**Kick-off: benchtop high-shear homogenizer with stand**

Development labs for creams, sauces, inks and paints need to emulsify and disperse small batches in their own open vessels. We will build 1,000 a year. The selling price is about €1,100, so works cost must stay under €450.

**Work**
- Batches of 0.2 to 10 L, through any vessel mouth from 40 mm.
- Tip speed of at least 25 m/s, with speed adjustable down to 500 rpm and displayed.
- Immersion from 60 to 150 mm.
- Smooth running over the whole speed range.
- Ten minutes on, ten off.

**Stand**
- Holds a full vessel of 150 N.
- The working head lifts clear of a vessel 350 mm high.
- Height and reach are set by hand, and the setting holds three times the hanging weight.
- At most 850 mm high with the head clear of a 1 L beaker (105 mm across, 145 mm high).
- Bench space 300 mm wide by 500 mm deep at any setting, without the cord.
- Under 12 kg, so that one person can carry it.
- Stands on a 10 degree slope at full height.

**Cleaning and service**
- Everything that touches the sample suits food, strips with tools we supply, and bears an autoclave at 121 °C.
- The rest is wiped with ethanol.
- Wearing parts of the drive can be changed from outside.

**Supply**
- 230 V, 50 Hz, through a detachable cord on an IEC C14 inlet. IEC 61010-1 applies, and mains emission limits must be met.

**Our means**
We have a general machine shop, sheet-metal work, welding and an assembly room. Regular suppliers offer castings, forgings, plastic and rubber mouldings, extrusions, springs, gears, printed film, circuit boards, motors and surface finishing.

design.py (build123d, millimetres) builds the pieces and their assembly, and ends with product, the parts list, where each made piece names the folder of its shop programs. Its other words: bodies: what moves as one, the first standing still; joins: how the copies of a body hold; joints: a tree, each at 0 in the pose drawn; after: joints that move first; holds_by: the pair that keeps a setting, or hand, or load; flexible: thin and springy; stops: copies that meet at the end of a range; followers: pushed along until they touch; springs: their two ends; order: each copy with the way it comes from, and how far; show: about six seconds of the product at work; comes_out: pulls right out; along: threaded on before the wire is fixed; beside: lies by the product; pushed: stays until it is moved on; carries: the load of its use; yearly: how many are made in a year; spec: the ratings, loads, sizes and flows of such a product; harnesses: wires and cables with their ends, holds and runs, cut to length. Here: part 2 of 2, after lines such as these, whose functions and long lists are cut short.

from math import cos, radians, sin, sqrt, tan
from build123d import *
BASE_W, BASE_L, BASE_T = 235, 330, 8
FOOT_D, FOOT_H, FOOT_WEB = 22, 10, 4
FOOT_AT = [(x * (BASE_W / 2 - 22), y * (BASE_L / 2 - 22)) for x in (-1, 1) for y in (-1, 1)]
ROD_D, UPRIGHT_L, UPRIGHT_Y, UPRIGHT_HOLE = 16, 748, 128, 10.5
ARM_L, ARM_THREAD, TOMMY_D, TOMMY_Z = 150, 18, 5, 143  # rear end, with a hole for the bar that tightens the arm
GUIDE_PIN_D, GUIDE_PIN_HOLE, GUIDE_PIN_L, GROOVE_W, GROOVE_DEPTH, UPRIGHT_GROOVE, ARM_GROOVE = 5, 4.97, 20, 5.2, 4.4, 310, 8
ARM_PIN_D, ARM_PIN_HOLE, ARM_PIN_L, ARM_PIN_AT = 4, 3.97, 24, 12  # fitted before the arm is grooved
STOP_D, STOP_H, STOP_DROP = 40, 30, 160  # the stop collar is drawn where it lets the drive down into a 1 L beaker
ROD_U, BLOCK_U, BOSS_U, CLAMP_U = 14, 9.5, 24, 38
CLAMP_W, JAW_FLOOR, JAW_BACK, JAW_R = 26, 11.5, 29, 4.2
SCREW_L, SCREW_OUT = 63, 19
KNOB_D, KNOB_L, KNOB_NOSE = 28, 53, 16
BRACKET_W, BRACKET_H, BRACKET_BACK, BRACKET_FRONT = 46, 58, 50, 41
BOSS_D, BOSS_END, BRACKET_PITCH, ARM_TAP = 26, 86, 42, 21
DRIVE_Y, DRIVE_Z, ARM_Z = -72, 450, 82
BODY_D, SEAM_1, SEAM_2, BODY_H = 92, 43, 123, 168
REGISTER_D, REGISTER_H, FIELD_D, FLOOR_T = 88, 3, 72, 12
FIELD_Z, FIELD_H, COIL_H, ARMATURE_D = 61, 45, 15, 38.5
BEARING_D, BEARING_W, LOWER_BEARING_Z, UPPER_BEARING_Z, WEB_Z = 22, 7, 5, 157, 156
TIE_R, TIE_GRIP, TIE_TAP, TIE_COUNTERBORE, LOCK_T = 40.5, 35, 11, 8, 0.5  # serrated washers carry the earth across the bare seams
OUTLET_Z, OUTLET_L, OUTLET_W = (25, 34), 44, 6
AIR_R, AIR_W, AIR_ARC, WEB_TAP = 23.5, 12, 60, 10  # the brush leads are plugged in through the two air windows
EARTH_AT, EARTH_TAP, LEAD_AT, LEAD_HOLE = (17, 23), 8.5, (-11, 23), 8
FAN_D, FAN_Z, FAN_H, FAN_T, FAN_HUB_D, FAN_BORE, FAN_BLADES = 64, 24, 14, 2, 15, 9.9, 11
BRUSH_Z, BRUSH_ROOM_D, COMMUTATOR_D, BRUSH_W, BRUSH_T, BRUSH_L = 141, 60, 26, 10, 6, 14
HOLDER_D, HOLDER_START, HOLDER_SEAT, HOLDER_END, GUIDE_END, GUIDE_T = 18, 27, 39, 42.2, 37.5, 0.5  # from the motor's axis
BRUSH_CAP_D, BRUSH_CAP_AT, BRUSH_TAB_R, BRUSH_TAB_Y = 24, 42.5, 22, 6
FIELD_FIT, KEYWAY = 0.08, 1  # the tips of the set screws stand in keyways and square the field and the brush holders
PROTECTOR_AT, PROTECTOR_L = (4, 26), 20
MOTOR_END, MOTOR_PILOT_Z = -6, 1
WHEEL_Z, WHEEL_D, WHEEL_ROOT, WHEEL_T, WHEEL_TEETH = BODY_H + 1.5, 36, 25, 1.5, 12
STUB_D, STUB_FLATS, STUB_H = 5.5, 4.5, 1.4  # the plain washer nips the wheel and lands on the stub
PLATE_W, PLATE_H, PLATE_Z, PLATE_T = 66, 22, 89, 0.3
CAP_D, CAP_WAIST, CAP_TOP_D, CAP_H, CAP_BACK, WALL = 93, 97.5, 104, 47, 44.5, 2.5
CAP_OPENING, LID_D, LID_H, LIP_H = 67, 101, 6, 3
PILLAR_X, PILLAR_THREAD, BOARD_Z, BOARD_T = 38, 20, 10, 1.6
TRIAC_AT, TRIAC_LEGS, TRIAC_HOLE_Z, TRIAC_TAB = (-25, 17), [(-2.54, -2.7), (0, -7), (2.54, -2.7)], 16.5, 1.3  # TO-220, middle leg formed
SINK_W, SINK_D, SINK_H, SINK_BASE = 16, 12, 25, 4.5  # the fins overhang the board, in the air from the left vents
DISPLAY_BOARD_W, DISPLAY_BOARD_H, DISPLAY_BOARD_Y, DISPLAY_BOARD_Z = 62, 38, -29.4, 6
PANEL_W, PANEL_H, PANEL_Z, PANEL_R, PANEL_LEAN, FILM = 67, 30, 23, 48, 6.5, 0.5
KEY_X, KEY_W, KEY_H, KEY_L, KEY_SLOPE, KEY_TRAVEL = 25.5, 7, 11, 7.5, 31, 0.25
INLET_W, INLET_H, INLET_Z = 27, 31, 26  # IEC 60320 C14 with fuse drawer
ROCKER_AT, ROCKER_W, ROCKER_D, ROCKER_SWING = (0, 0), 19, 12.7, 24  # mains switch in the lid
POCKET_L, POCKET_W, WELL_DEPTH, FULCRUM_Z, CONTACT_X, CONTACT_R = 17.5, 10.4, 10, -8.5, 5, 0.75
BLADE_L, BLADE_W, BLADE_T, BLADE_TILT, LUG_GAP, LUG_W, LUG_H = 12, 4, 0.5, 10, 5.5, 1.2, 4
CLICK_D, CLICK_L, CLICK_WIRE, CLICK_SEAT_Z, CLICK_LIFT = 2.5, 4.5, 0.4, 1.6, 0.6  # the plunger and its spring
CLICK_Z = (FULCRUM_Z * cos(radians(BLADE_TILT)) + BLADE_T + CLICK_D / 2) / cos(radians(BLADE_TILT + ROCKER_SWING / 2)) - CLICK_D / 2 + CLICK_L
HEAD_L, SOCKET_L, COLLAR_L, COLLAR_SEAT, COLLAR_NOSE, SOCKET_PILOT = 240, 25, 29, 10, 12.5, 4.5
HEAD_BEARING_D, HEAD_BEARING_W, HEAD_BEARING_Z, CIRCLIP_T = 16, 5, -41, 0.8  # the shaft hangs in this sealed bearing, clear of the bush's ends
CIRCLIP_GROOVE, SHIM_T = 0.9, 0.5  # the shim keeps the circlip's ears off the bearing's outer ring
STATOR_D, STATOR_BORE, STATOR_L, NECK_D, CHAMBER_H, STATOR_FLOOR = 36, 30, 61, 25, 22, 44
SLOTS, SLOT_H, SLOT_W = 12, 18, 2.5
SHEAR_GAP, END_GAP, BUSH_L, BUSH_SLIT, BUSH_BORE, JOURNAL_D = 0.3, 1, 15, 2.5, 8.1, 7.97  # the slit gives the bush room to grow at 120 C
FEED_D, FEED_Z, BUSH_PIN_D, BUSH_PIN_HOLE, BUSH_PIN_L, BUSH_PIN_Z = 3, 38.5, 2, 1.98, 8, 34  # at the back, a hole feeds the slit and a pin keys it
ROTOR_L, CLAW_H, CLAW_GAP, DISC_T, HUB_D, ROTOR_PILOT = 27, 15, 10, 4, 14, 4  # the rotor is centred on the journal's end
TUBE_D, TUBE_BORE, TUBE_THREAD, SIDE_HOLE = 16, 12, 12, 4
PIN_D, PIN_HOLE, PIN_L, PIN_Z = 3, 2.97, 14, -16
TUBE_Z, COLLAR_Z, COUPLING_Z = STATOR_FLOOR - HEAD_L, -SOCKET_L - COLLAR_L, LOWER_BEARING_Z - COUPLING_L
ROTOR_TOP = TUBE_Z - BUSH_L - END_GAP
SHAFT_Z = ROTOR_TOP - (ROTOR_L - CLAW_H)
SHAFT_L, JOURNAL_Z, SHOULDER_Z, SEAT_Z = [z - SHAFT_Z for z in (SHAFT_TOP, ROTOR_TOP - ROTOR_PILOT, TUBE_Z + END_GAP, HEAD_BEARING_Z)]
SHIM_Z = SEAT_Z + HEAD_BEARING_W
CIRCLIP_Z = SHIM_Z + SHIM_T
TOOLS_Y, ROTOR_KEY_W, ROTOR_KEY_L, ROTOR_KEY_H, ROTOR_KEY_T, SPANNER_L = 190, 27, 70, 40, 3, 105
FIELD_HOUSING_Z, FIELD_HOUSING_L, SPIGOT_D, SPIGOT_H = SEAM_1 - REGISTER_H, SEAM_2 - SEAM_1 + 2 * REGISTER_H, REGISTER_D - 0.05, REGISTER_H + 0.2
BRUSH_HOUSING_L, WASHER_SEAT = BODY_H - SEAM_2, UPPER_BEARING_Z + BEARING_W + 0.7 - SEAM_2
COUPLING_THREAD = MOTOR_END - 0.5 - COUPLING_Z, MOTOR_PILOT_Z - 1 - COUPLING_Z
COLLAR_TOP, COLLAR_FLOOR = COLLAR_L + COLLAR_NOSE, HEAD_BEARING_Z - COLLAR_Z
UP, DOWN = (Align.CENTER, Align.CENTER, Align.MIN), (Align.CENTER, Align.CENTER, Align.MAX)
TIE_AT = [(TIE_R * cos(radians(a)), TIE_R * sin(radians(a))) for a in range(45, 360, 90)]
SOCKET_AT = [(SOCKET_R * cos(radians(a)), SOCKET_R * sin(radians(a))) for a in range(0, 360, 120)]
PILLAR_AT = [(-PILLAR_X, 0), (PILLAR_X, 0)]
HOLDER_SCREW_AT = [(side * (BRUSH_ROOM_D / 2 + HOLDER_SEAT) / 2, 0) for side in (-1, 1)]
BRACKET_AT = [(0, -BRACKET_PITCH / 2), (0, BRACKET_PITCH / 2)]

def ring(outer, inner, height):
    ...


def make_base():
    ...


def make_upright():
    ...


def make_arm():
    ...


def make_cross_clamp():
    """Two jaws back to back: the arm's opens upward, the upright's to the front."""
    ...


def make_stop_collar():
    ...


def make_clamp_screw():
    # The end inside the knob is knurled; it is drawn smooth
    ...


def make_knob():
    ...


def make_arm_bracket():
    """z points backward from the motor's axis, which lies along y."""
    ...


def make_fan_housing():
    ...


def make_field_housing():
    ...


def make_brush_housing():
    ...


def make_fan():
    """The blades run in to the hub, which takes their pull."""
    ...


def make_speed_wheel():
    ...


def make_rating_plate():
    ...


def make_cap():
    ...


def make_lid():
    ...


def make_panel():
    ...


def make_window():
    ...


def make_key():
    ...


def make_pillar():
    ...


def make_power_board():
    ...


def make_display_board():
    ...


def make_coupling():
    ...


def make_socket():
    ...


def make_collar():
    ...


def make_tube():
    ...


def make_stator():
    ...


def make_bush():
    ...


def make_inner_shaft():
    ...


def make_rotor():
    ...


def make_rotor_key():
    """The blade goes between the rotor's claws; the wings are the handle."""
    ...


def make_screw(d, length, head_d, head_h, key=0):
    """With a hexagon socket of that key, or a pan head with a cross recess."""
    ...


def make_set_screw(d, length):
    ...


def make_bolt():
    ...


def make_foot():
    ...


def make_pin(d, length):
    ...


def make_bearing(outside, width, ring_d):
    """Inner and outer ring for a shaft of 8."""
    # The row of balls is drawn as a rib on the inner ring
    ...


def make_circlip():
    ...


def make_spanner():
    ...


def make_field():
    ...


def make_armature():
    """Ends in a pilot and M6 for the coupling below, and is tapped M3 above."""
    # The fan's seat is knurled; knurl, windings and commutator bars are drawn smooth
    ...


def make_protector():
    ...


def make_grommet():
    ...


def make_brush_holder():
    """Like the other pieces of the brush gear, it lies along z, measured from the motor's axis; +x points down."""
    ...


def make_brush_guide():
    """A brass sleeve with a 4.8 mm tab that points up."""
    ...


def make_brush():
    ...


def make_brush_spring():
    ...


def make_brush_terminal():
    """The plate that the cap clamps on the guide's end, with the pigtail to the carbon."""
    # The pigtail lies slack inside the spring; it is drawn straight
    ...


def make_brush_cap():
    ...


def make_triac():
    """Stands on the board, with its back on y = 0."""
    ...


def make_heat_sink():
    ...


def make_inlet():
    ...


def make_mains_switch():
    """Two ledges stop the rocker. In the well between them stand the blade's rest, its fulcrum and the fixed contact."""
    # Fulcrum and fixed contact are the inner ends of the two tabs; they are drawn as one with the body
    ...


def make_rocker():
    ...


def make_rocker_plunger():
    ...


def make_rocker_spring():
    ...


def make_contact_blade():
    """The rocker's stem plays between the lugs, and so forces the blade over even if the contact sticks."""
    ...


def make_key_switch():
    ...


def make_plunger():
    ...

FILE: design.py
def make_display():
    """Three digits of seven segments, standing off the board on two rows of pins."""
    with BuildPart() as display:
        with Locations((0, 0, 4.5)):
            Box(30, 16, 7, align=UP)
        with GridLocations(0, 12.7, 1, 2):
            Box(15.2, 2.5, 4.5, align=UP)
        with BuildSketch(Plane.XY.offset(11.5)), GridLocations(10, 0, 3, 1):
            with GridLocations(0, 5, 1, 3):
                Rectangle(3.6, 1)
            with GridLocations(5, 5, 2, 2):
                Rectangle(1, 3.8)
        extrude(amount=-0.3, mode=Mode.SUBTRACT)
    return display.part


# ---- Places
BASE_TOP, ARM_LEVEL = FOOT_H + BASE_T, DRIVE_Z + ARM_Z
DRIVE_X = -2 * ROD_U
CLAMP = Pos(-ROD_U, UPRIGHT_Y, ARM_LEVEL)
STOP_LEVEL = ARM_LEVEL - JAW_BACK - STOP_DROP - STOP_H / 2
STOP = Pos(0, UPRIGHT_Y, STOP_LEVEL)
SCREWS = [CLAMP * Rot(0, side * 90, 0) * Pos(0, 0, ROD_U + ROD_D / 2) for side in (1, -1)] + [STOP * Rot(0, 90, 0) * Pos(0, 0, ROD_D / 2)]
DRIVE = Pos(DRIVE_X, DRIVE_Y, DRIVE_Z)
BRACKET = DRIVE * Pos(0, 0, ARM_Z) * Rot(-90, 0, 0)
BRUSHES = [DRIVE * Pos(0, 0, BRUSH_Z) * Rot(0, 0, turn) * Rot(0, 90, 0) for turn in (180, 0)]
CAP = DRIVE * Pos(0, 0, BODY_H)
SWITCH = CAP * Pos(*ROCKER_AT, CAP_H + LID_H)
ROCKER_OFF = SWITCH * Rot(0, ROCKER_SWING / 2, 0)
PLUNGER_TOP, SPRING_SEAT = [ROCKER_OFF * Pos(0, 0, z) for z in (CLICK_Z, CLICK_SEAT_Z)]
BLADE = SWITCH * Pos(0, 0, FULCRUM_Z) * Rot(0, -BLADE_TILT, 0)
INLET = CAP * Pos(0, CAP_BACK, INLET_Z) * Rot(-90, 0, 180)
FACIA = CAP * Pos(0, DISPLAY_BOARD_Y - BOARD_T, PANEL_Z) * Rot(90, 0, 0)
KEYS = [FACIA * Rot(0, 0, turn) * Pos(KEY_X, 0) for turn in (180, 0)]
TRIAC = CAP * Pos(*TRIAC_AT, BOARD_Z + BOARD_T)
FLIP = Rot(180, 0, 0)
TIES = [DRIVE * Pos(x, y, z) * turn for z, turn in ((FIELD_HOUSING_Z - TIE_GRIP, FLIP), (SEAM_2 + REGISTER_H + TIE_GRIP, Rot())) for x, y in TIE_AT]
COIL_TOP = FIELD_Z + FIELD_H + COIL_H

if __name__ == "__main__":
    foot, foot_screw, tie_screw = make_foot(), make_screw(4, 8, 8, 3.1), make_screw(4, 45, 7, 4, 3)
    socket_screw, bracket_screw, small_screw = make_screw(4, 20, 7, 4, 3), make_screw(5, 12, 8.5, 5, 4), make_screw(3, 8, 5.6, 2.4)
    clamp_screw, knob, pillar, key, key_switch, plunger = make_clamp_screw(), make_knob(), make_pillar(), make_key(), make_key_switch(), make_plunger()
    holder, guide, brush_cap, holder_screw = make_brush_holder(), make_brush_guide(), make_brush_cap(), make_set_screw(3, 6)
    brush, spring, terminal, lock_washer = make_brush(), make_brush_spring(), make_brush_terminal(), ring(7, 4.3, LOCK_T)
    inner_ring, outer_ring = make_bearing(BEARING_D, BEARING_W, 12.5)
    head_inner_ring, head_outer_ring = make_bearing(HEAD_BEARING_D, HEAD_BEARING_W, 10.6)
    assembly = Compound(children=[
        Pos(0, 0, FOOT_H) * make_base(),  # Base-1
        *[Pos(x, y) * foot for x, y in FOOT_AT],  # Foot
        *[Pos(x, y, FOOT_H - FOOT_WEB) * FLIP * foot_screw for x, y in FOOT_AT],  # Foot screw
        Pos(0, UPRIGHT_Y, BASE_TOP) * make_upright(),  # Upright-1
        Pos(0, UPRIGHT_Y, FOOT_H - 2) * ring(16.6, 10.7, 2),  # Washer-1
        Pos(0, UPRIGHT_Y, FOOT_H - 2) * FLIP * make_bolt(),  # Bolt-1
        STOP * make_stop_collar(),  # Stop collar-1
        CLAMP * make_cross_clamp(),  # Cross clamp-1
        CLAMP * Pos(-GUIDE_PIN_L / 2, 0, 0) * Rot(0, 90, 0) * make_pin(GUIDE_PIN_D, GUIDE_PIN_L),  # Guide pin-1
        *[place * clamp_screw for place in SCREWS],  # Clamp screw
        *[place * Pos(0, 0, SCREW_OUT) * knob for place in SCREWS],  # Knob
        BRACKET * Pos(0, 0, BOSS_END) * make_arm(),  # Arm-1
        BRACKET * make_arm_bracket(),  # Arm bracket-1
        BRACKET * Pos(-ARM_PIN_L / 2, 0, BOSS_END - ARM_PIN_AT) * Rot(0, 90, 0) * make_pin(ARM_PIN_D, ARM_PIN_L),  # Arm pin-1
        *[BRACKET * Pos(x, y, BRACKET_BACK) * ring(9, 5.3, 0.6) for x, y in BRACKET_AT],  # Bracket washer
        *[BRACKET * Pos(x, y, BRACKET_BACK + 0.6) * bracket_screw for x, y in BRACKET_AT],  # Bracket screw
        DRIVE * make_fan_housing(),  # Fan housing-1
        DRIVE * Pos(0, 0, FIELD_HOUSING_Z) * make_field_housing(),  # Field housing-1
        DRIVE * Pos(0, 0, SEAM_2) * make_brush_housing(),  # Brush housing-1
        *[place * lock_washer for place in TIES],  # Tie washer
        *[place * Pos(0, 0, LOCK_T) * tie_screw for place in TIES],  # Tie screw
        DRIVE * Pos(0, 0, PLATE_Z) * make_rating_plate(),  # Rating plate-1
        DRIVE * Pos(0, 0, FIELD_Z) * make_field(),  # Field-1
        DRIVE * Pos(*PROTECTOR_AT, COIL_TOP) * make_protector(),  # Thermal protector-1
        BRACKET * Pos(0, 0, FIELD_D / 2 - KEYWAY + 10) * make_set_screw(5, 10),  # Field screw-1
        DRIVE * make_armature(),  # Armature-1
        *[DRIVE * Pos(0, 0, z) * inner_ring for z in (LOWER_BEARING_Z, UPPER_BEARING_Z)],  # Bearing inner
        *[DRIVE * Pos(0, 0, z) * outer_ring for z in (LOWER_BEARING_Z, UPPER_BEARING_Z)],  # Bearing outer
        DRIVE * Pos(0, 0, SEAM_2 + WASHER_SEAT - 0.8) * ring(21.8, 15.8, 0.8),  # Wave washer-1
        DRIVE * Pos(0, 0, FAN_Z) * make_fan(),  # Fan-1
        *[place * holder for place in BRUSHES],  # Brush holder
        *[place * guide for place in BRUSHES],  # Brush guide
        *[DRIVE * Pos(x, y, BRUSH_Z - HOLDER_D / 2 + KEYWAY - 6) * FLIP * holder_screw for x, y in HOLDER_SCREW_AT],  # Holder screw
        *[place * brush for place in BRUSHES],  # Brush
        *[place * spring for place in BRUSHES],  # Brush spring
        *[place * terminal for place in BRUSHES],  # Brush terminal
        *[place * brush_cap for place in BRUSHES],  # Brush cap
        DRIVE * Pos(0, 0, WHEEL_Z) * make_speed_wheel(),  # Speed wheel-1
        DRIVE * Pos(0, 0, WHEEL_Z + WHEEL_T) * ring(7, 3.2, 0.5),  # Wheel washer-1
        DRIVE * Pos(0, 0, WHEEL_Z + WHEEL_T + 0.5) * ring(5.5, 3.2, 0.5),  # Wheel lock washer-1
        DRIVE * Pos(0, 0, WHEEL_Z + WHEEL_T + 1) * small_screw,  # Wheel screw-1
        CAP * Pos(*LEAD_AT) * make_grommet(),  # Grommet-1
        CAP * Pos(*EARTH_AT) * ring(8, 4.3, 0.5),  # Earth washer-1
        CAP * Pos(*EARTH_AT, 1.3) * foot_screw,  # Earth screw-1
        CAP * make_cap(),  # Cap-1
        CAP * Pos(0, 0, BOARD_Z) * make_power_board(),  # Power board-1
        TRIAC * make_triac(),  # Triac-1
        TRIAC * make_heat_sink(),  # Heat sink-1
        TRIAC * Pos(0, -TRIAC_TAB, TRIAC_HOLE_Z) * Rot(90, 0, 0) * make_screw(3, 6, 5.6, 2.4),  # Triac screw-1
        *[CAP * Pos(x, y, BOARD_Z + BOARD_T) * pillar for x, y in PILLAR_AT],  # Pillar
        CAP * Pos(0, DISPLAY_BOARD_Y, DISPLAY_BOARD_Z + DISPLAY_BOARD_H / 2) * Rot(90, 0, 0) * make_display_board(),  # Display board-1
        FACIA * make_display(),  # Display-1
        *[place * key_switch for place in KEYS],  # Key switch
        *[place * plunger for place in KEYS],  # Plunger
        *[place * Pos(0, 0, 4) * key for place in KEYS],  # Key
        CAP * make_window(),  # Window-1
        CAP * make_panel(),  # Panel-1
        INLET * make_inlet(),  # Mains inlet-1
        CAP * Pos(0, 0, CAP_H) * make_lid(),  # Lid-1
        *[CAP * Pos(x, y, CAP_H + WALL) * small_screw for x, y in PILLAR_AT],  # Lid screw
        SWITCH * make_mains_switch(),  # Mains switch-1
        ROCKER_OFF * make_rocker(),  # Rocker-1
        PLUNGER_TOP * make_rocker_spring(),  # Rocker spring-1
        PLUNGER_TOP * make_rocker_plunger(),  # Rocker plunger-1
        BLADE * make_contact_blade(),  # Contact blade-1
        DRIVE * Pos(0, 0, COUPLING_Z) * make_coupling(),  # Coupling-1
        DRIVE * Pos(0, 0, -SOCKET_L) * make_socket(),  # Socket-1
        *[DRIVE * Pos(x, y, FLOOR_T) * lock_washer for x, y in SOCKET_AT],  # Socket washer
        *[DRIVE * Pos(x, y, FLOOR_T + LOCK_T) * socket_screw for x, y in SOCKET_AT],  # Socket screw
        DRIVE * Pos(0, 0, COLLAR_Z) * make_collar(),  # Collar-1
        DRIVE * Pos(0, 0, TUBE_Z) * make_tube(),  # Tube-1
        DRIVE * Pos(0, 0, -HEAD_L) * make_stator(),  # Stator-1
        DRIVE * Pos(0, 0, TUBE_Z - BUSH_L) * make_bush(),  # Bush-1
        DRIVE * Pos(0, NECK_D / 2, BUSH_PIN_Z - HEAD_L) * Rot(90, 0, 0) * make_pin(BUSH_PIN_D, BUSH_PIN_L),  # Bush pin-1
        DRIVE * Pos(0, 0, SHAFT_Z) * make_inner_shaft(),  # Inner shaft-1
        DRIVE * Pos(0, 0, HEAD_BEARING_Z) * head_inner_ring,  # Head bearing inner-1
        DRIVE * Pos(0, 0, HEAD_BEARING_Z) * head_outer_ring,  # Head bearing outer-1
        DRIVE * Pos(0, 0, SHAFT_Z + SHIM_Z) * ring(10, 8.1, SHIM_T),  # Shim-1
        DRIVE * Pos(0, 0, SHAFT_Z + CIRCLIP_Z) * make_circlip(),  # Circlip-1
        DRIVE * Pos(-PIN_L / 2, 0, PIN_Z) * Rot(0, 90, 0) * make_pin(PIN_D, PIN_L),  # Drive pin-1
        DRIVE * Pos(0, 0, ROTOR_TOP - ROTOR_L) * make_rotor(),  # Rotor-1
        Pos(-55, TOOLS_Y) * make_rotor_key(),  # Rotor key-1
        Pos(50, TOOLS_Y) * make_spanner(),  # Spanner-1
    ])


def at(x, y, z):
    """A point of the drive, in the product's frame."""
    return [DRIVE_X + x, DRIVE_Y + y, DRIVE_Z + z]


def copies(name, count=2):
    return [f"{name}-{n + 1}" for n in range(count)]


def made(name, material, finish, *threads):
    return {name: {"folder": name.lower().replace(" ", "_"), "material": material, "finish": finish, "threads": list(threads)}}


def thread(male, d, pitch, start, end):
    start, end = [p if isinstance(p, list) else [0, 0, p] for p in (start, end)]
    return {"male": male, "d": d, "pitch": pitch, "from": start, "to": end}


def put(*names, way=(0, 0, 1), travel=60):
    return {"put": list(names), "from": list(way), "travel": travel}


def screw_joint(name, on, point, axis, pitch, turns):
    return {"name": name, "type": "screw", "on": on, "moves": name, "at": point, "axis": axis, "pitch": pitch, "range": [0, 360 * turns], "comes_out": True}


def end(on, by, point, out, **more):
    return {"on": on, "by": by, "at": at(*point), "out": list(out), **more}


def act(name, joint, grip, point, hold, by, curve):
    return {"act": name, "joint": joint, "from": curve[0][0], "to": curve[-1][0], "grip": grip, "at": point, "hold": hold, "by": by,
            "curve": curve, "source": "worked"}


STEEL, ALUMINIUM, WHITE = "stainless steel 304", "aluminium 6061-T6", "#e8e8e8 paint"
SPRING_STEEL = {"material": "spring steel", "finish": "zinc steel"}
MOTOR = "universal motor set, field and armature with knurled fan seat, 230 V 510 W 18000 rpm"
HOLDER = "cartridge brush holder 6x10 with brass guide and 4.8 tab"
BRUSH = "carbon brush 6x10x14 with spring (26 free, 2.6 N fitted), pigtail and brass terminal"
HEAD_BEARING = "BEARING 688 stainless, FKM seals, food-grade grease to 150 C"
M4_LOCK = {"bought": "serrated safety washer M4, 4.3x7x0.5", **SPRING_STEEL}
ROCKER = "sealed rocker switch IP65 250 V 6 A, snap-in, 4 N, with coil spring 0.4x2.5, 7 free, 4 N/mm"
TACTILE = "tactile switch 6x6x6, 2.5 N"
ABOVE, BELOW, FRONT, BACK, LEFT, RIGHT = (0, 0, 1), (0, 0, -1), (0, -1, 0), (0, 1, 0), (-1, 0, 0), (1, 0, 0)
LIFT_DOWN, LIFT_UP = -STOP_DROP, BASE_TOP + UPRIGHT_L + CLAMP_W / 2 - ARM_LEVEL
REACH_IN = UPRIGHT_Y - CLAMP_W / 2 - DRIVE_Y - BOSS_END
REACH_OUT = REACH_IN - ARM_L
KNOB_X = ROD_U + ROD_D / 2 + SCREW_OUT + (KNOB_NOSE + KNOB_L) / 2
HEAD_TURNS, STATOR_TURNS, ROTOR_TURNS = 5.5, 8, 7
BRUSH_SIDES = (1, LEFT), (2, RIGHT)
KEY_JOINTS = (1, "faster", -KEY_X), (2, "slower", KEY_X)
TAB_Y, TAB_Z, ROCKER_TAB_Z = CAP_BACK - 18, BODY_H + INLET_Z + 3, BODY_H + CAP_H + LID_H - 15

product = {
    "name": "High-shear homogenizer on a stand",
    "yearly": 1000,
    "pieces": {
        **made("Base", "mild steel S235", "#1c56a8 paint"),
        **made("Upright", STEEL, "polished stainless steel"),
        **made("Cross clamp", ALUMINIUM, "#16232e paint", *[thread(False, 8, 1.25, [s * BOSS_U, 0, 0], [s * CLAMP_U, 0, 0]) for s in (-1, 1)]),
        **made("Clamp screw", "stainless steel 303", "stainless steel", thread(True, 8, 1.25, 0, SCREW_OUT)),
        **made("Stop collar", ALUMINIUM, "#16232e paint", thread(False, 8, 1.25, [ROD_D / 2, 0, 0], [STOP_D / 2, 0, 0])),
        **made("Knob", "bakelite", "black plastic"),
        **made("Arm", STEEL, "polished stainless steel", thread(True, 12, 1.75, -ARM_THREAD, -3)),
        **made("Arm bracket", ALUMINIUM, "#8c8c8c paint", thread(False, 12, 1.75, BOSS_END, BOSS_END - ARM_TAP)),
        **made("Fan housing", ALUMINIUM, WHITE),
        **made("Field housing", ALUMINIUM, WHITE),
        **made("Brush housing", ALUMINIUM, WHITE, *[thread(False, 4, 0.7, [x, y, BRUSH_HOUSING_L], [x, y, BRUSH_HOUSING_L - WEB_TAP]) for x, y in PILLAR_AT]),
        **made("Rating plate", "PET", "black plastic"),
        **made("Fan", "PA6-GF30", "black plastic"),
        **made("Speed wheel", "acetal (POM)", "white plastic"),
        **made("Cap", "ABS V0", "#1a4a9c plastic"),
        **made("Lid", "ABS V0", "#1c2b3e plastic"),
        **made("Pillar", "brass C360", "brass", thread(True, 4, 0.7, -PILLAR_THREAD, -8)),
        **made("Power board", "FR4", "green plastic"),
        **made("Display board", "FR4", "green plastic"),
        **made("Key", "ABS V0", "#1a4a9c plastic"),
        **made("Window", "PC", "clear"),
        **made("Panel", "PET", "white plastic"),
        **made("Coupling", "stainless steel 420", "stainless steel", thread(False, 6, 1, *COUPLING_THREAD)),
        **made("Socket", STEEL, "polished stainless steel", thread(False, 22, 1.5, SOCKET_PILOT, 15)),
        **made("Collar", STEEL, "polished stainless steel", thread(True, 22, 1.5, COLLAR_L + 5.5, COLLAR_TOP)),
        **made("Tube", STEEL, "polished stainless steel", thread(True, 16, 1, 3, TUBE_THREAD)),
        **made("Stator", STEEL, "polished stainless steel", thread(False, 16, 1, STATOR_FLOOR + 2.5, STATOR_FLOOR + 11)),
        **made("Bush", "PTFE", "white plastic"),
        **made("Inner shaft", STEEL, "stainless steel", thread(True, 6, 1, 0, JOURNAL_Z - 1.6)),
        **made("Rotor", STEEL, "polished stainless steel", thread(False, 6, 1, CLAW_H, ROTOR_L - ROTOR_PILOT)),
        **made("Rotor key", STEEL, "stainless steel"),
        "Spanner": {"bought": "open-ended spanner DIN 3110 6x7", "material": "alloy steel 42CrMo4", "finish": "chrome"},
        "Foot": {"bought": "rubber foot 22x10, screw-on", "material": "rubber", "finish": "black rubber"},
        "Foot screw": {"bought": "ISO7045 M4x8"},
        "Washer": {"bought": "wedge-lock washer pair DIN 25201 M10, 10.7x16.6x2", **SPRING_STEEL},
        "Bolt": {"bought": "ISO4017 M10x25"},
        "Bracket screw": {"bought": "ISO4762 M5x12"},
        "Bracket washer": {"bought": "serrated safety washer M5, 5.3x9x0.6", **SPRING_STEEL},
        "Field screw": {"bought": "ISO4026 M5x10"},
        "Holder screw": {"bought": "ISO4026 M3x6"},
        "Tie screw": {"bought": "ISO4762 M4x45"},
        "Socket screw": {"bought": "ISO4762 M4x20"},
        "Socket washer": M4_LOCK,
        "Tie washer": M4_LOCK,
        "Wheel lock washer": {"bought": "serrated safety washer M3, 3.2x5.5x0.5", **SPRING_STEEL},
        "Wheel washer": {"bought": "ISO7089 M3"},
        "Wheel screw": {"bought": "ISO7045 M3x8"},
        "Lid screw": {"bought": "ISO7045 M3x8"},
        "Earth screw": {"bought": "ISO7045 M4x8"},
        "Earth washer": {"bought": "serrated lock washer DIN 6798 M4", **SPRING_STEEL},
        "Triac screw": {"bought": "ISO7045 M3x6"},
        "Drive pin": {"bought": "ISO2338 3x14", "material": STEEL, "finish": "stainless steel"},
        "Bush pin": {"bought": "ISO2338 2x8", "material": STEEL, "finish": "stainless steel"},
        "Arm pin": {"bought": "ISO2338 4x24", "material": STEEL, "finish": "stainless steel"},
        "Guide pin": {"bought": "hardened dowel pin ISO 8734 5x20, stainless", "material": "stainless steel 420", "finish": "stainless steel"},
        "Shim": {"bought": "shim ring 8x10x0.5, stainless", "material": STEEL, "finish": "stainless steel"},
        "Circlip": {"bought": "circlip DIN 471 8x0.8, stainless", "material": "stainless spring steel 301", "finish": "stainless steel", "flexible": True},
        "Head bearing inner": {"bought": HEAD_BEARING, "material": "stainless steel 440C", "finish": "stainless steel"},
        "Head bearing outer": {"bought": HEAD_BEARING, "material": "stainless steel 440C", "finish": "stainless steel"},
        "Grommet": {"bought": "push-in grommet 8x4x12, silicone", "material": "silicone", "finish": "black rubber"},
        "Triac": {"bought": "triac BTA16-600BW, snubberless, insulated TO-220, 2 W", "finish": "black plastic", "grams": 2},
        "Heat sink": {"bought": "TO-220 heat sink 16x12x25 with solder pins, 17 K/W", "material": "aluminium 6063-T6", "finish": "black paint",
                      "threads": [thread(False, 3, 0.5, [0, 0, TRIAC_HOLE_Z], [0, SINK_BASE, TRIAC_HOLE_Z])]},
        # It opens on heat or stall current; the controller then misses the speed pulses and goes back to zero
        "Thermal protector": {"bought": "motor thermal protector 17AM, 250 V 9 A, opens at 130 C, sleeved", "finish": "white plastic", "grams": 4},
        "Field": {"bought": MOTOR, "finish": "copper", "grams": 1000},
        "Armature": {"bought": MOTOR, "finish": "steel", "grams": 600,
                     "threads": [thread(True, 6, 1, MOTOR_END, MOTOR_PILOT_Z), thread(False, 3, 0.5, WHEEL_Z + STUB_H, WHEEL_Z + STUB_H - 9)]},
        "Bearing inner": {"bought": "BEARING 608"},
        "Bearing outer": {"bought": "BEARING 608"},
        # A wavy strip 0.2 thick, squeezed from 1.6 to 0.7 onto the upper bearing's sliding outer ring; drawn as a flat ring
        "Wave washer": {"bought": "wave spring washer 15.8x21.8x0.2, 1.6 free, for a 608 bearing", "material": "spring steel", "finish": "steel", "flexible": True},
        "Brush holder": {"bought": HOLDER, "material": "bakelite", "finish": "black plastic", "threads": [thread(False, 14, 1, HOLDER_END, GUIDE_END - 0.2)]},
        "Brush guide": {"bought": HOLDER, "material": "brass C260", "finish": "brass"},
        "Brush cap": {"bought": "brush holder cap M14x1", "material": "bakelite", "finish": "black plastic",
                      "threads": [thread(True, 14, 1, BRUSH_CAP_AT, GUIDE_END + GUIDE_T)]},
        "Brush": {"bought": BRUSH, "material": "graphite", "finish": "dark grey plastic"},
        "Brush spring": {"bought": BRUSH, "material": "stainless spring steel 301", "finish": "stainless steel"},
        "Brush terminal": {"bought": BRUSH, "material": "brass C260", "finish": "brass"},
        "Display": {"bought": "red LED display, 3 digits 0.4 in, common cathode, 0.1 W", "finish": "#4a0c0c plastic", "inside": "#ff3820 plastic", "grams": 4},
        "Key switch": {"bought": TACTILE, "finish": "black plastic", "grams": 0.3},
        "Plunger": {"bought": TACTILE, "finish": "black plastic", "grams": 0.1},
        "Mains inlet": {"bought": "IEC C14 inlet 250 V 10 A with T4A fuse, snap-in, 4.8 tabs", "material": "PA6 V0", "finish": "black plastic", "grams": 15},
        "Mains switch": {"bought": ROCKER, "material": "PA6 V0", "finish": "black plastic", "grams": 3},
        "Rocker": {"bought": ROCKER, "material": "PA6 V0", "finish": "black plastic", "grams": 1},
        "Rocker spring": {"bought": ROCKER, "material": "spring steel", "finish": "steel"},
        "Rocker plunger": {"bought": ROCKER, "material": "PA6 V0", "finish": "white plastic"},
        "Contact blade": {"bought": ROCKER, "material": "brass C260", "finish": "silver"},
    },
    "bodies": {
        "stand": ["Base-1"],
        "clamp": ["Cross clamp-1", "Guide pin-1"],
        "height knob": ["Clamp screw-1", "Knob-1"],
        "reach knob": ["Clamp screw-2", "Knob-2"],
        "stop collar": ["Stop collar-1"],
        "stop knob": ["Clamp screw-3", "Knob-3"],
        "drive": ["Arm-1", "Arm pin-1", "Arm bracket-1", "Fan housing-1", "Field housing-1", "Brush housing-1", "Rating plate-1", "Field-1", "Wave washer-1",
                  "Earth washer-1", "Earth screw-1", "Cap-1", "Lid-1", "Power board-1", "Display board-1", "Display-1", "Window-1", "Panel-1",
                  "Mains inlet-1", "Mains switch-1", "Socket-1", *copies("Tie screw", 8), *copies("Socket screw", 3),
                  "Field screw-1", *copies("Holder screw"), *copies("Socket washer", 3), *copies("Bracket washer"),
                  *copies("Bracket screw"), *copies("Bearing outer"), *copies("Brush holder"), *copies("Brush"), *copies("Brush spring"),
                  *copies("Brush cap"), *copies("Pillar"), *copies("Lid screw"), *copies("Key switch"), *copies("Tie washer", 8),
                  *copies("Brush guide"), *copies("Brush terminal"), "Thermal protector-1", "Grommet-1", "Triac-1", "Heat sink-1", "Triac screw-1"],
        "motor": ["Armature-1", "Fan-1", "Coupling-1", "Speed wheel-1", "Wheel washer-1", "Wheel lock washer-1", "Wheel screw-1",
                  *copies("Bearing inner")],
        "faster": ["Key-1", "Plunger-1"],
        "slower": ["Key-2", "Plunger-2"],
        "rocker": ["Rocker-1", "Rocker spring-1"],
        "rocker plunger": ["Rocker plunger-1"],
        "contact blade": ["Contact blade-1"],
        "head": ["Collar-1", "Tube-1", "Head bearing outer-1"],
        "stator": ["Stator-1", "Bush-1", "Bush pin-1"],
        "shaft": ["Inner shaft-1", "Drive pin-1", "Head bearing inner-1", "Shim-1", "Circlip-1"],
        "rotor": ["Rotor-1"],
    },
    "joins": [
        *[[f"Knob-{n}", f"Clamp screw-{n}", "overmould"] for n in (1, 2, 3)],
        ["Guide pin-1", "Cross clamp-1", "press"], ["Arm pin-1", "Arm bracket-1", "press"], ["Arm pin-1", "Arm-1", "press"],
        *[[f"Bearing inner-{n}", "Armature-1", "press"] for n in (1, 2)],
        *[[f"Key-{n}", f"Plunger-{n}", "press"] for n in (1, 2)],
        *[[part, "Display board-1", "solder"] for part in ("Display-1", *copies("Key switch"))],
        *[[part, "Power board-1", "solder"] for part in ("Triac-1", "Heat sink-1")],
        ["Thermal protector-1", "Field-1", "glue"],  # laced to the coil's end and varnished with it
        ["Grommet-1", "Brush housing-1", "press"],
        ["Field-1", "Field housing-1", "press"],  # shrunk into the warmed housing
        ["Fan-1", "Armature-1", "press"],
        ["Rating plate-1", "Field housing-1", "glue"], ["Window-1", "Cap-1", "glue"], ["Panel-1", "Cap-1", "glue"],
        ["Mains inlet-1", "Cap-1", "snap"], ["Mains switch-1", "Lid-1", "snap"],
        ["Tube-1", "Collar-1", "weld"],  # TIG fillet, polished
        ["Bush pin-1", "Stator-1", "press"],
        ["Drive pin-1", "Inner shaft-1", "press"], ["Head bearing inner-1", "Inner shaft-1", "press"], ["Circlip-1", "Inner shaft-1", "snap"],
    ],
    "joints": [
        # The guide pin keeps both rods from turning in their jaws, and so the drive over the base
        {"name": "height", "type": "slide", "on": "stand", "moves": "clamp", "at": [0, UPRIGHT_Y, ARM_LEVEL], "axis": [0, 0, 1],
         "range": [LIFT_DOWN, LIFT_UP], "comes_out": True, "after": {"height knob": 360}, "holds_by": ["Clamp screw-1", "Upright-1"]},
        {"name": "reach", "type": "slide", "on": "clamp", "moves": "drive", "at": [DRIVE_X, UPRIGHT_Y, ARM_LEVEL], "axis": [0, 1, 0],
         "range": [REACH_OUT, REACH_IN], "comes_out": True, "after": {"reach knob": 360}, "holds_by": ["Clamp screw-2", "Arm-1"]},
        screw_joint("height knob", "clamp", [0, UPRIGHT_Y, ARM_LEVEL], [1, 0, 0], 1.25, 13),
        screw_joint("reach knob", "clamp", [DRIVE_X, UPRIGHT_Y, ARM_LEVEL], [-1, 0, 0], 1.25, 13),
        # Lowered, the stop collar lets the drive down further, until the stator meets the base
        {"name": "stop collar", "type": "turn-slide", "on": "stand", "moves": "stop collar", "at": [0, UPRIGHT_Y, STOP_LEVEL], "axis": [0, 0, 1],
         "range": [BASE_TOP + STOP_H / 2 - STOP_LEVEL, STOP_DROP], "after": {"stop knob": 360}, "holds_by": ["Clamp screw-3", "Upright-1"]},
        screw_joint("stop knob", "stop collar", [0, UPRIGHT_Y, STOP_LEVEL], [1, 0, 0], 1.25, 13),
        {"name": "motor", "type": "hinge", "on": "drive", "moves": "motor", "at": at(0, 0, FIELD_Z), "axis": [0, 0, -1]},
        screw_joint("head", "drive", at(0, 0, -SOCKET_L), [0, 0, 1], -1.5, HEAD_TURNS),
        {**screw_joint("stator", "head", at(0, 0, TUBE_Z), [0, 0, 1], -1, STATOR_TURNS), "after": {"rotor": 360 * ROTOR_TURNS}},
        # With the rotor off, the shaft and its bearing also lift out of the collar for cleaning
        {"name": "shaft", "type": "hinge", "on": "head", "moves": "shaft", "at": at(0, 0, HEAD_BEARING_Z + HEAD_BEARING_W / 2), "axis": [0, 0, -1]},
        screw_joint("rotor", "shaft", at(0, 0, ROTOR_TOP), [0, 0, -1], 1, ROTOR_TURNS),
        # A key keeps no setting: its switch's dome holds it out and returns it
        *[{"name": name, "type": "slide", "on": "drive", "moves": name, "at": at(x, DISPLAY_BOARD_Y, BODY_H + PANEL_Z), "axis": [0, 1, 0],
           "range": [0, KEY_TRAVEL], "holds_by": [f"Plunger-{n}", f"Key switch-{n}"]} for n, name, x in KEY_JOINTS],
        {"name": "rocker", "type": "hinge", "on": "drive", "moves": "rocker", "at": at(*ROCKER_AT, BODY_H + CAP_H + LID_H), "axis": [0, -1, 0],
         "range": [0, ROCKER_SWING], "holds_by": ["Rocker plunger-1", "Contact blade-1"]},
        {"name": "rocker plunger", "type": "slide", "on": "rocker", "moves": "rocker plunger", "at": list(PLUNGER_TOP.position),
         "axis": list(ROCKER_OFF.z_axis.direction), "range": [0, CLICK_LIFT]},
        {"name": "contact blade", "type": "hinge", "on": "drive", "moves": "contact blade", "at": list(BLADE.position), "axis": [0, 1, 0],
         "range": [0, 2 * BLADE_TILT]},
    ],
    "stops": [
        {"joint": "height", "at": LIFT_DOWN, "between": ["Cross clamp-1", "Stop collar-1"]},
        {"joint": "stop collar.slide", "at": BASE_TOP + STOP_H / 2 - STOP_LEVEL, "between": ["Stop collar-1", "Base-1"]},
        {"joint": "stop collar.slide", "at": STOP_DROP, "between": ["Stop collar-1", "Cross clamp-1"]},
        {"joint": "reach", "at": REACH_IN, "between": ["Arm bracket-1", "Cross clamp-1"]},
        {"joint": "height knob", "at": 0, "between": ["Clamp screw-1", "Upright-1"]},
        {"joint": "reach knob", "at": 0, "between": ["Clamp screw-2", "Arm-1"]},
        {"joint": "stop knob", "at": 0, "between": ["Clamp screw-3", "Upright-1"]},
        {"joint": "head", "at": 0, "between": ["Collar-1", "Socket-1"]},
        {"joint": "stator", "at": 0, "between": ["Stator-1", "Tube-1"]},
        {"joint": "rotor", "at": 0, "between": ["Rotor-1", "Inner shaft-1"]},
        *[{"joint": "rocker", "at": angle, "between": ["Rocker-1", "Mains switch-1"]} for angle in (0, ROCKER_SWING)],
        *[{"joint": "contact blade", "at": angle, "between": ["Contact blade-1", "Mains switch-1"]} for angle in (0, 2 * BLADE_TILT)],
    ],
    "carries": [{"on": ["Base-1"], "newtons": 150}],
    "beside": ["Rotor key-1", "Spanner-1"],
    "followers": [{"joint": "shaft", "between": ["Drive pin-1", "Coupling-1"], "pushed": True},
                  {"joint": "contact blade", "between": ["Contact blade-1", "Rocker-1"], "pushed": True},
                  {"joint": "rocker plunger", "between": ["Rocker plunger-1", "Contact blade-1"], "toward": -1}],
    "springs": [{"copy": "Rocker spring-1", "from": ["rocker", list(SPRING_SEAT.position)], "to": ["rocker plunger", list(PLUNGER_TOP.position)]}],
    "harnesses": [
        {"name": "Earth", "after": "Earth washer-1",
         "ends": {"inlet": end("Mains inlet-1", "spade 4.8", (0, TAB_Y, TAB_Z + 4), FRONT, after="Mains inlet-1"),
                  "frame": end("Earth washer-1", "ring M4", (*EARTH_AT, BODY_H + 0.5), RIGHT, row=list(ABOVE))},
         "runs": [["inlet", 78, at(8, 9, 206), at(22, 20, 203), at(33, 24, 182), "frame"]],
         "wires": [["PE", "inlet.1", "frame.1", "0.75 mm2 green-yellow"]]},
        {"name": "Live", "after": "Mains inlet-1",
         "ends": {"inlet": end("Mains inlet-1", "spade 4.8", (7, TAB_Y, TAB_Z), FRONT),
                  "switch": end("Mains switch-1", "flag 4.8", (ROCKER_AT[0] + 3.5, ROCKER_AT[1], ROCKER_TAB_Z), FRONT)},
         "runs": [["inlet", 70, at(16, 4, 200), at(16, -12, 212), at(7, -15, 212), "switch"]],
         "wires": [["L fused", "inlet.1", "switch.1", "AWG20 brown", 2.3]]},
        {"name": "Supply", "after": "Mains inlet-1",
         "ends": {"board": {"board": "Power board-1", "ref": "J1", "keyed": "white housing"},
                  "inlet": end("Mains inlet-1", "spade 4.8", (-7, TAB_Y, TAB_Z), FRONT),
                  "switch": end("Mains switch-1", "flag 4.8", (ROCKER_AT[0] - 3.5, ROCKER_AT[1], ROCKER_TAB_Z), FRONT)},
         "runs": [["board", 70, at(-30, -8, 212), at(-16, -8, 212), at(-9, -17, 209), "switch"], ["board", 50, at(-12, -14, 204), at(-7, 0, 197), "inlet"]],
         "wires": [["L", "switch.1", "board.1", "AWG20 brown", 2.3], ["N", "inlet.1", "board.2", "AWG20 blue", 2.3]]},

        # Drawn taut through the grommet as the brush housing goes on
        {"name": "Motor", "after": "@brush end",
         "ends": {"field": end("Field-1", "lead", (-17, 20, COIL_TOP), ABOVE, row=list(RIGHT), pitch=2.5),
                  "protector": end("Thermal protector-1", "lead", (PROTECTOR_AT[0] - PROTECTOR_L / 2, PROTECTOR_AT[1], COIL_TOP + 2), LEFT, row=list(BACK), pitch=2.5),
                  "board": {"board": "Power board-1", "ref": "J2", "keyed": "red housing", "fitted_in_place": True, "after": "@power"}},
         "holds": {"fork": {"at": at(*LEAD_AT, 142), "along": list(ABOVE)},
                   "grommet": {"by": "Grommet-1", "at": at(*LEAD_AT, BODY_H - 4), "along": list(ABOVE)}},
         "runs": [["field", 23, "fork"], ["protector", 24, "fork"],
                  {"via": ["fork", 23, "grommet", 68, at(-12, 20, 190), at(-15, 13, 208), "board"], "cover": "sleeve"}],
         "wires": [["MOTOR", "field.1", "board.1", "AWG20 red", 2.3], ["FIELD", "field.2", "protector.1", "AWG20 black", 2.3],
                   ["N", "protector.2", "board.2", "AWG20 blue", 2.3]]},
        # Plugged in through the air windows once the housing is on, and fixed to its wall with silicone
        *[{"name": f"Brush lead {n}", "after": "@brush end",
           "ends": {"field": end("Field-1", "lead", (side * 20, side * 19, COIL_TOP), ABOVE),
                    "holder": end(f"Brush guide-{n}", "flag 4.8", (side * BRUSH_TAB_R, side * BRUSH_TAB_Y, BRUSH_Z + 3), (0, side, 0))},
           "holds": {"wall": {"by": "glue", "on": "Brush housing-1", "at": at(side * 21, side * 19.5, 134), "along": list(ABOVE)}},
           "runs": [["field", 14, "wall", 16, "holder"]],
           "wires": [[f"BRUSH{n}", "field.1", "holder.1", "AWG20 PTFE black", 2.3]]} for n, side in ((1, -1), (2, 1))],
        {"name": "Control", "after": "@display",
         "ends": {"power": {"board": "Power board-1", "ref": "J3"}, "display": {"board": "Display board-1", "ref": "J1"}},
         "holds": {"pillar": {"tie": "Pillar-2", "at": at(PILLAR_X - 4.5, 4, 200), "along": list(ABOVE)}},
         "runs": [{"via": ["power", 18, "pillar", 45, "display"], "cover": "sleeve"}],
         "wires": [[net, f"power.{n + 1}", f"display.{n + 1}", f"AWG26 {colour}", 0.05]
                   for n, (net, colour) in enumerate(zip(("+5V", "GND", "FIRE", "ZERO", "TACHO"), ("red", "black", "yellow", "white", "green")))]},
    ],
    "spec": {
        "size": [BASE_W, BASE_L / 2 + TOOLS_Y + ROTOR_KEY_H / 2, BASE_TOP + UPRIGHT_L], "grams": 10900, "volts": 230, "watts": 510, "rpm": 18000,
        "mates": [["Mains inlet-1", "C14"]],
        # The wetted pieces go into the autoclave; the drive is only wiped
        "wetted": ["Stator-1", "Rotor-1", "Bush-1", "Inner shaft-1", "Tube-1"], "meets": ["water", "ethanol", "autoclave"], "range_c": [5, 121],
        "loads": [{"joint": "motor", "newton_metres": 0.68}],
        "flows": [{"of": "water", "bar": 0, "in": at(0, 0, 2 - HEAD_L), "out": at(STATOR_D / 2 - 1, 0, SLOT_H / 2 - HEAD_L), "bore": 3},
                  {"of": "air", "bar": 0, "in": at(28.5, 36, BODY_H + INLET_Z), "out": at(0, BODY_D / 2 - 2, OUTLET_Z[0]), "bore": 2.5}],
        "acts": [
            {"act": "lift", "mate": "1 L beaker", "hold": "Base-1", "by": ["weight"], "curve": [[0, 12], [50, 12]], "source": "worked"},
            act("loosen the height knob", "height knob", "Knob-1", [KNOB_X - ROD_U, UPRIGHT_Y, ARM_LEVEL], "Field housing-1",
                [["Clamp screw-1", "Upright-1"]], [[0, 2000], [30, 30], [360, 20]]),
            act("lower the drive", "height", "Field housing-1", at(0, 0, ARM_Z), "Base-1",
                ["weight", ["Cross clamp-1", "Upright-1"]], [[0, -45], [-160, -45]]),
            act("tighten the height knob", "height knob", "Knob-1", [KNOB_X - ROD_U, UPRIGHT_Y, ARM_LEVEL], "Field housing-1",
                [["Clamp screw-1", "Upright-1"]], [[360, 20], [30, 30], [0, 2500]]),
            act("loosen the stop knob", "stop knob", "Knob-3", [KNOB_X - ROD_U, UPRIGHT_Y, STOP_LEVEL], "Base-1",
                [["Clamp screw-3", "Upright-1"]], [[0, 2000], [30, 30], [360, 20]]),
            act("loosen the reach knob", "reach knob", "Knob-2", [-KNOB_X - ROD_U, UPRIGHT_Y, ARM_LEVEL], "Field housing-1",
                [["Clamp screw-2", "Arm-1"]], [[0, 2000], [30, 30], [360, 20]]),
            # The hand carries the drive's weight meanwhile
            act("set the reach", "reach", "Field housing-1", at(0, 0, ARM_Z), "Base-1", [["Cross clamp-1", "Arm-1"]], [[0, 20], [2, 15], [30, 15]]),
            act("switch on", "rocker", "Rocker-1", at(ROCKER_AT[0] - 6, ROCKER_AT[1], BODY_H + CAP_H + LID_H + 4), "Base-1",
                ["Rocker spring-1", ["Rocker plunger-1", "Contact blade-1"]], [[0, 4], [10, 2.8], [14, 0], [ROCKER_SWING - 0.5, -1.3], [ROCKER_SWING, 0]]),
            *[act("key press", name, f"Key-{n}", at(x, DISPLAY_BOARD_Y - BOARD_T - 4 - KEY_L, BODY_H + PANEL_Z), "Base-1",
                  ["the switch's dome"], [[0, 0], [0.15, 2.5], [0.2, 1.5], [KEY_TRAVEL, 3]]) for n, name, x in KEY_JOINTS],
            act("unscrew the head", "head", "Collar-1", at(0, 0, -SOCKET_L - COLLAR_L / 2), "Field housing-1",
                [["Collar-1", "Socket-1"]], [[0, 1500], [10, 40], [360 * HEAD_TURNS, 20]]),
            # The spanner holds the shaft by its flats, and the rotor key, put between the claws, turns the rotor
            act("unscrew the rotor", "rotor", "Rotor-1", at(0, 0, ROTOR_TOP - ROTOR_L), "Inner shaft-1",
                [["Rotor-1", "Inner shaft-1"]], [[0, 1000], [10, 10], [360 * ROTOR_TURNS, 5]]),
            act("unscrew the stator", "stator", "Stator-1", at(0, 0, TUBE_Z), "Collar-1",
                [["Stator-1", "Tube-1"]], [[0, 1500], [10, 30], [360 * STATOR_TURNS, 15]]),
        ],
    },
    "order": [
        put("Base-1"), put(*copies("Foot", 4), way=BELOW), put(*copies("Foot screw", 4), way=BELOW),
        put("Upright-1"), put("Washer-1", way=BELOW), put("Bolt-1", way=BELOW),
        {"group": "stop", "steps": [
            put("Stop collar-1"),
            {"group": "knob 3", "steps": [put("Clamp screw-3"), put("Knob-3", way=RIGHT)]}, put("@knob 3", way=RIGHT)]},
        put("@stop", travel=460),
        {"group": "clamp", "steps": [
            put("Cross clamp-1"), put("Guide pin-1", way=RIGHT),
            # Each knob is moulded onto its screw, not pushed on
            {"group": "knob 1", "steps": [put("Clamp screw-1"), put("Knob-1", way=RIGHT)]}, put("@knob 1", way=RIGHT),
            {"group": "knob 2", "steps": [put("Clamp screw-2"), put("Knob-2", way=LEFT)]}, put("@knob 2", way=LEFT)]},
        put("@clamp", travel=300),
        {"group": "drive", "steps": [
            put("Fan housing-1"), put("Socket-1", way=BELOW), put(*copies("Socket washer", 3)), put(*copies("Socket screw", 3)),
            {"group": "armature", "steps": [
                put("Armature-1"), put("Fan-1", way=BELOW), put("Bearing inner-1", "Bearing outer-1", way=BELOW),
                put("Bearing inner-2", "Bearing outer-2"), put("Coupling-1", way=BELOW)]},
            put("@armature", travel=90),
            {"group": "field", "steps": [put("Field housing-1"), put("Field-1", travel=100), put("Field screw-1", way=BACK), put("Thermal protector-1")]},
            put("@field", travel=150),
            put("Wave washer-1"),
            {"group": "brush end", "steps": [
                put("Brush housing-1"), *[put(f"Brush holder-{n}", f"Brush guide-{n}", way=way) for n, way in BRUSH_SIDES],
                put(*copies("Holder screw"), way=BELOW), put("Grommet-1")]},
            put("@brush end"),
            *[put(*copies(name, 8)[half], way=way) for half, way in ((slice(4), BELOW), (slice(4, 8), ABOVE)) for name in ("Tie washer", "Tie screw")],
            *[put(f"Brush-{n}", f"Brush spring-{n}", f"Brush terminal-{n}", way=way) for n, way in BRUSH_SIDES],
            *[put(f"Brush cap-{n}", way=way) for n, way in BRUSH_SIDES],
            put("Speed wheel-1"), put("Wheel washer-1"), put("Wheel lock washer-1"), put("Wheel screw-1"),
            put("Earth washer-1"), put("Earth screw-1"),
            {"group": "power", "steps": [
                put("Power board-1"),
                {"group": "triac", "steps": [put("Heat sink-1"), put("Triac-1", way=FRONT), put("Triac screw-1", way=FRONT)]}, put("@triac")]},
            put("Cap-1"), put("@power"), put(*copies("Pillar")),
            {"group": "display", "steps": [
                put("Display board-1"), put("Display-1", way=FRONT),
                put("Key switch-1", "Plunger-1", way=FRONT), put("Key switch-2", "Plunger-2", way=FRONT)]},
            put("@display"), put("Mains inlet-1", way=BACK),
            {"group": "lid", "steps": [put("Lid-1"), put("Mains switch-1", "Rocker-1", "Rocker spring-1", "Rocker plunger-1", "Contact blade-1")]},
            put("@lid"), put(*copies("Lid screw")),
            put("Window-1", way=FRONT), put(*copies("Key"), way=FRONT), put("Panel-1", way=FRONT), put("Rating plate-1", way=FRONT),
            {"group": "arm", "steps": [put("Arm bracket-1"), put("Arm-1", way=BACK), put("Arm pin-1", way=RIGHT)]},
            put("@arm", way=BACK), put(*copies("Bracket washer"), way=BACK), put(*copies("Bracket screw"), way=BACK)]},
        put("@drive", way=FRONT, travel=250),
        {"group": "head", "steps": [
            put("Tube-1"), put("Collar-1"),
            {"group": "stator", "steps": [put("Stator-1"), put("Bush pin-1", way=BACK), put("Bush-1")]}, put("@stator", way=BELOW),
            {"group": "shaft", "steps": [
                put("Inner shaft-1"), put("Head bearing inner-1", "Head bearing outer-1"), put("Shim-1"), put("Circlip-1"), put("Drive pin-1", way=RIGHT)]},
            put("@shaft", travel=230), put("Rotor-1", way=BELOW)]},
        put("@head", way=BELOW), put("Rotor key-1", "Spanner-1"),
    ],
    "show": [
        {"move": {"height knob": 360}, "seconds": 0.6}, {"move": {"height": LIFT_DOWN}, "seconds": 1.3}, {"move": {"height knob": 0}, "seconds": 0.6},
        {"move": {"rocker": ROCKER_SWING}, "seconds": 0.3}, {"light": True, "seconds": 0.3},
        {"move": {"faster": KEY_TRAVEL}, "seconds": 0.3}, {"move": {"motor": 1080}, "seconds": 3, "steady": True},
    ],
}
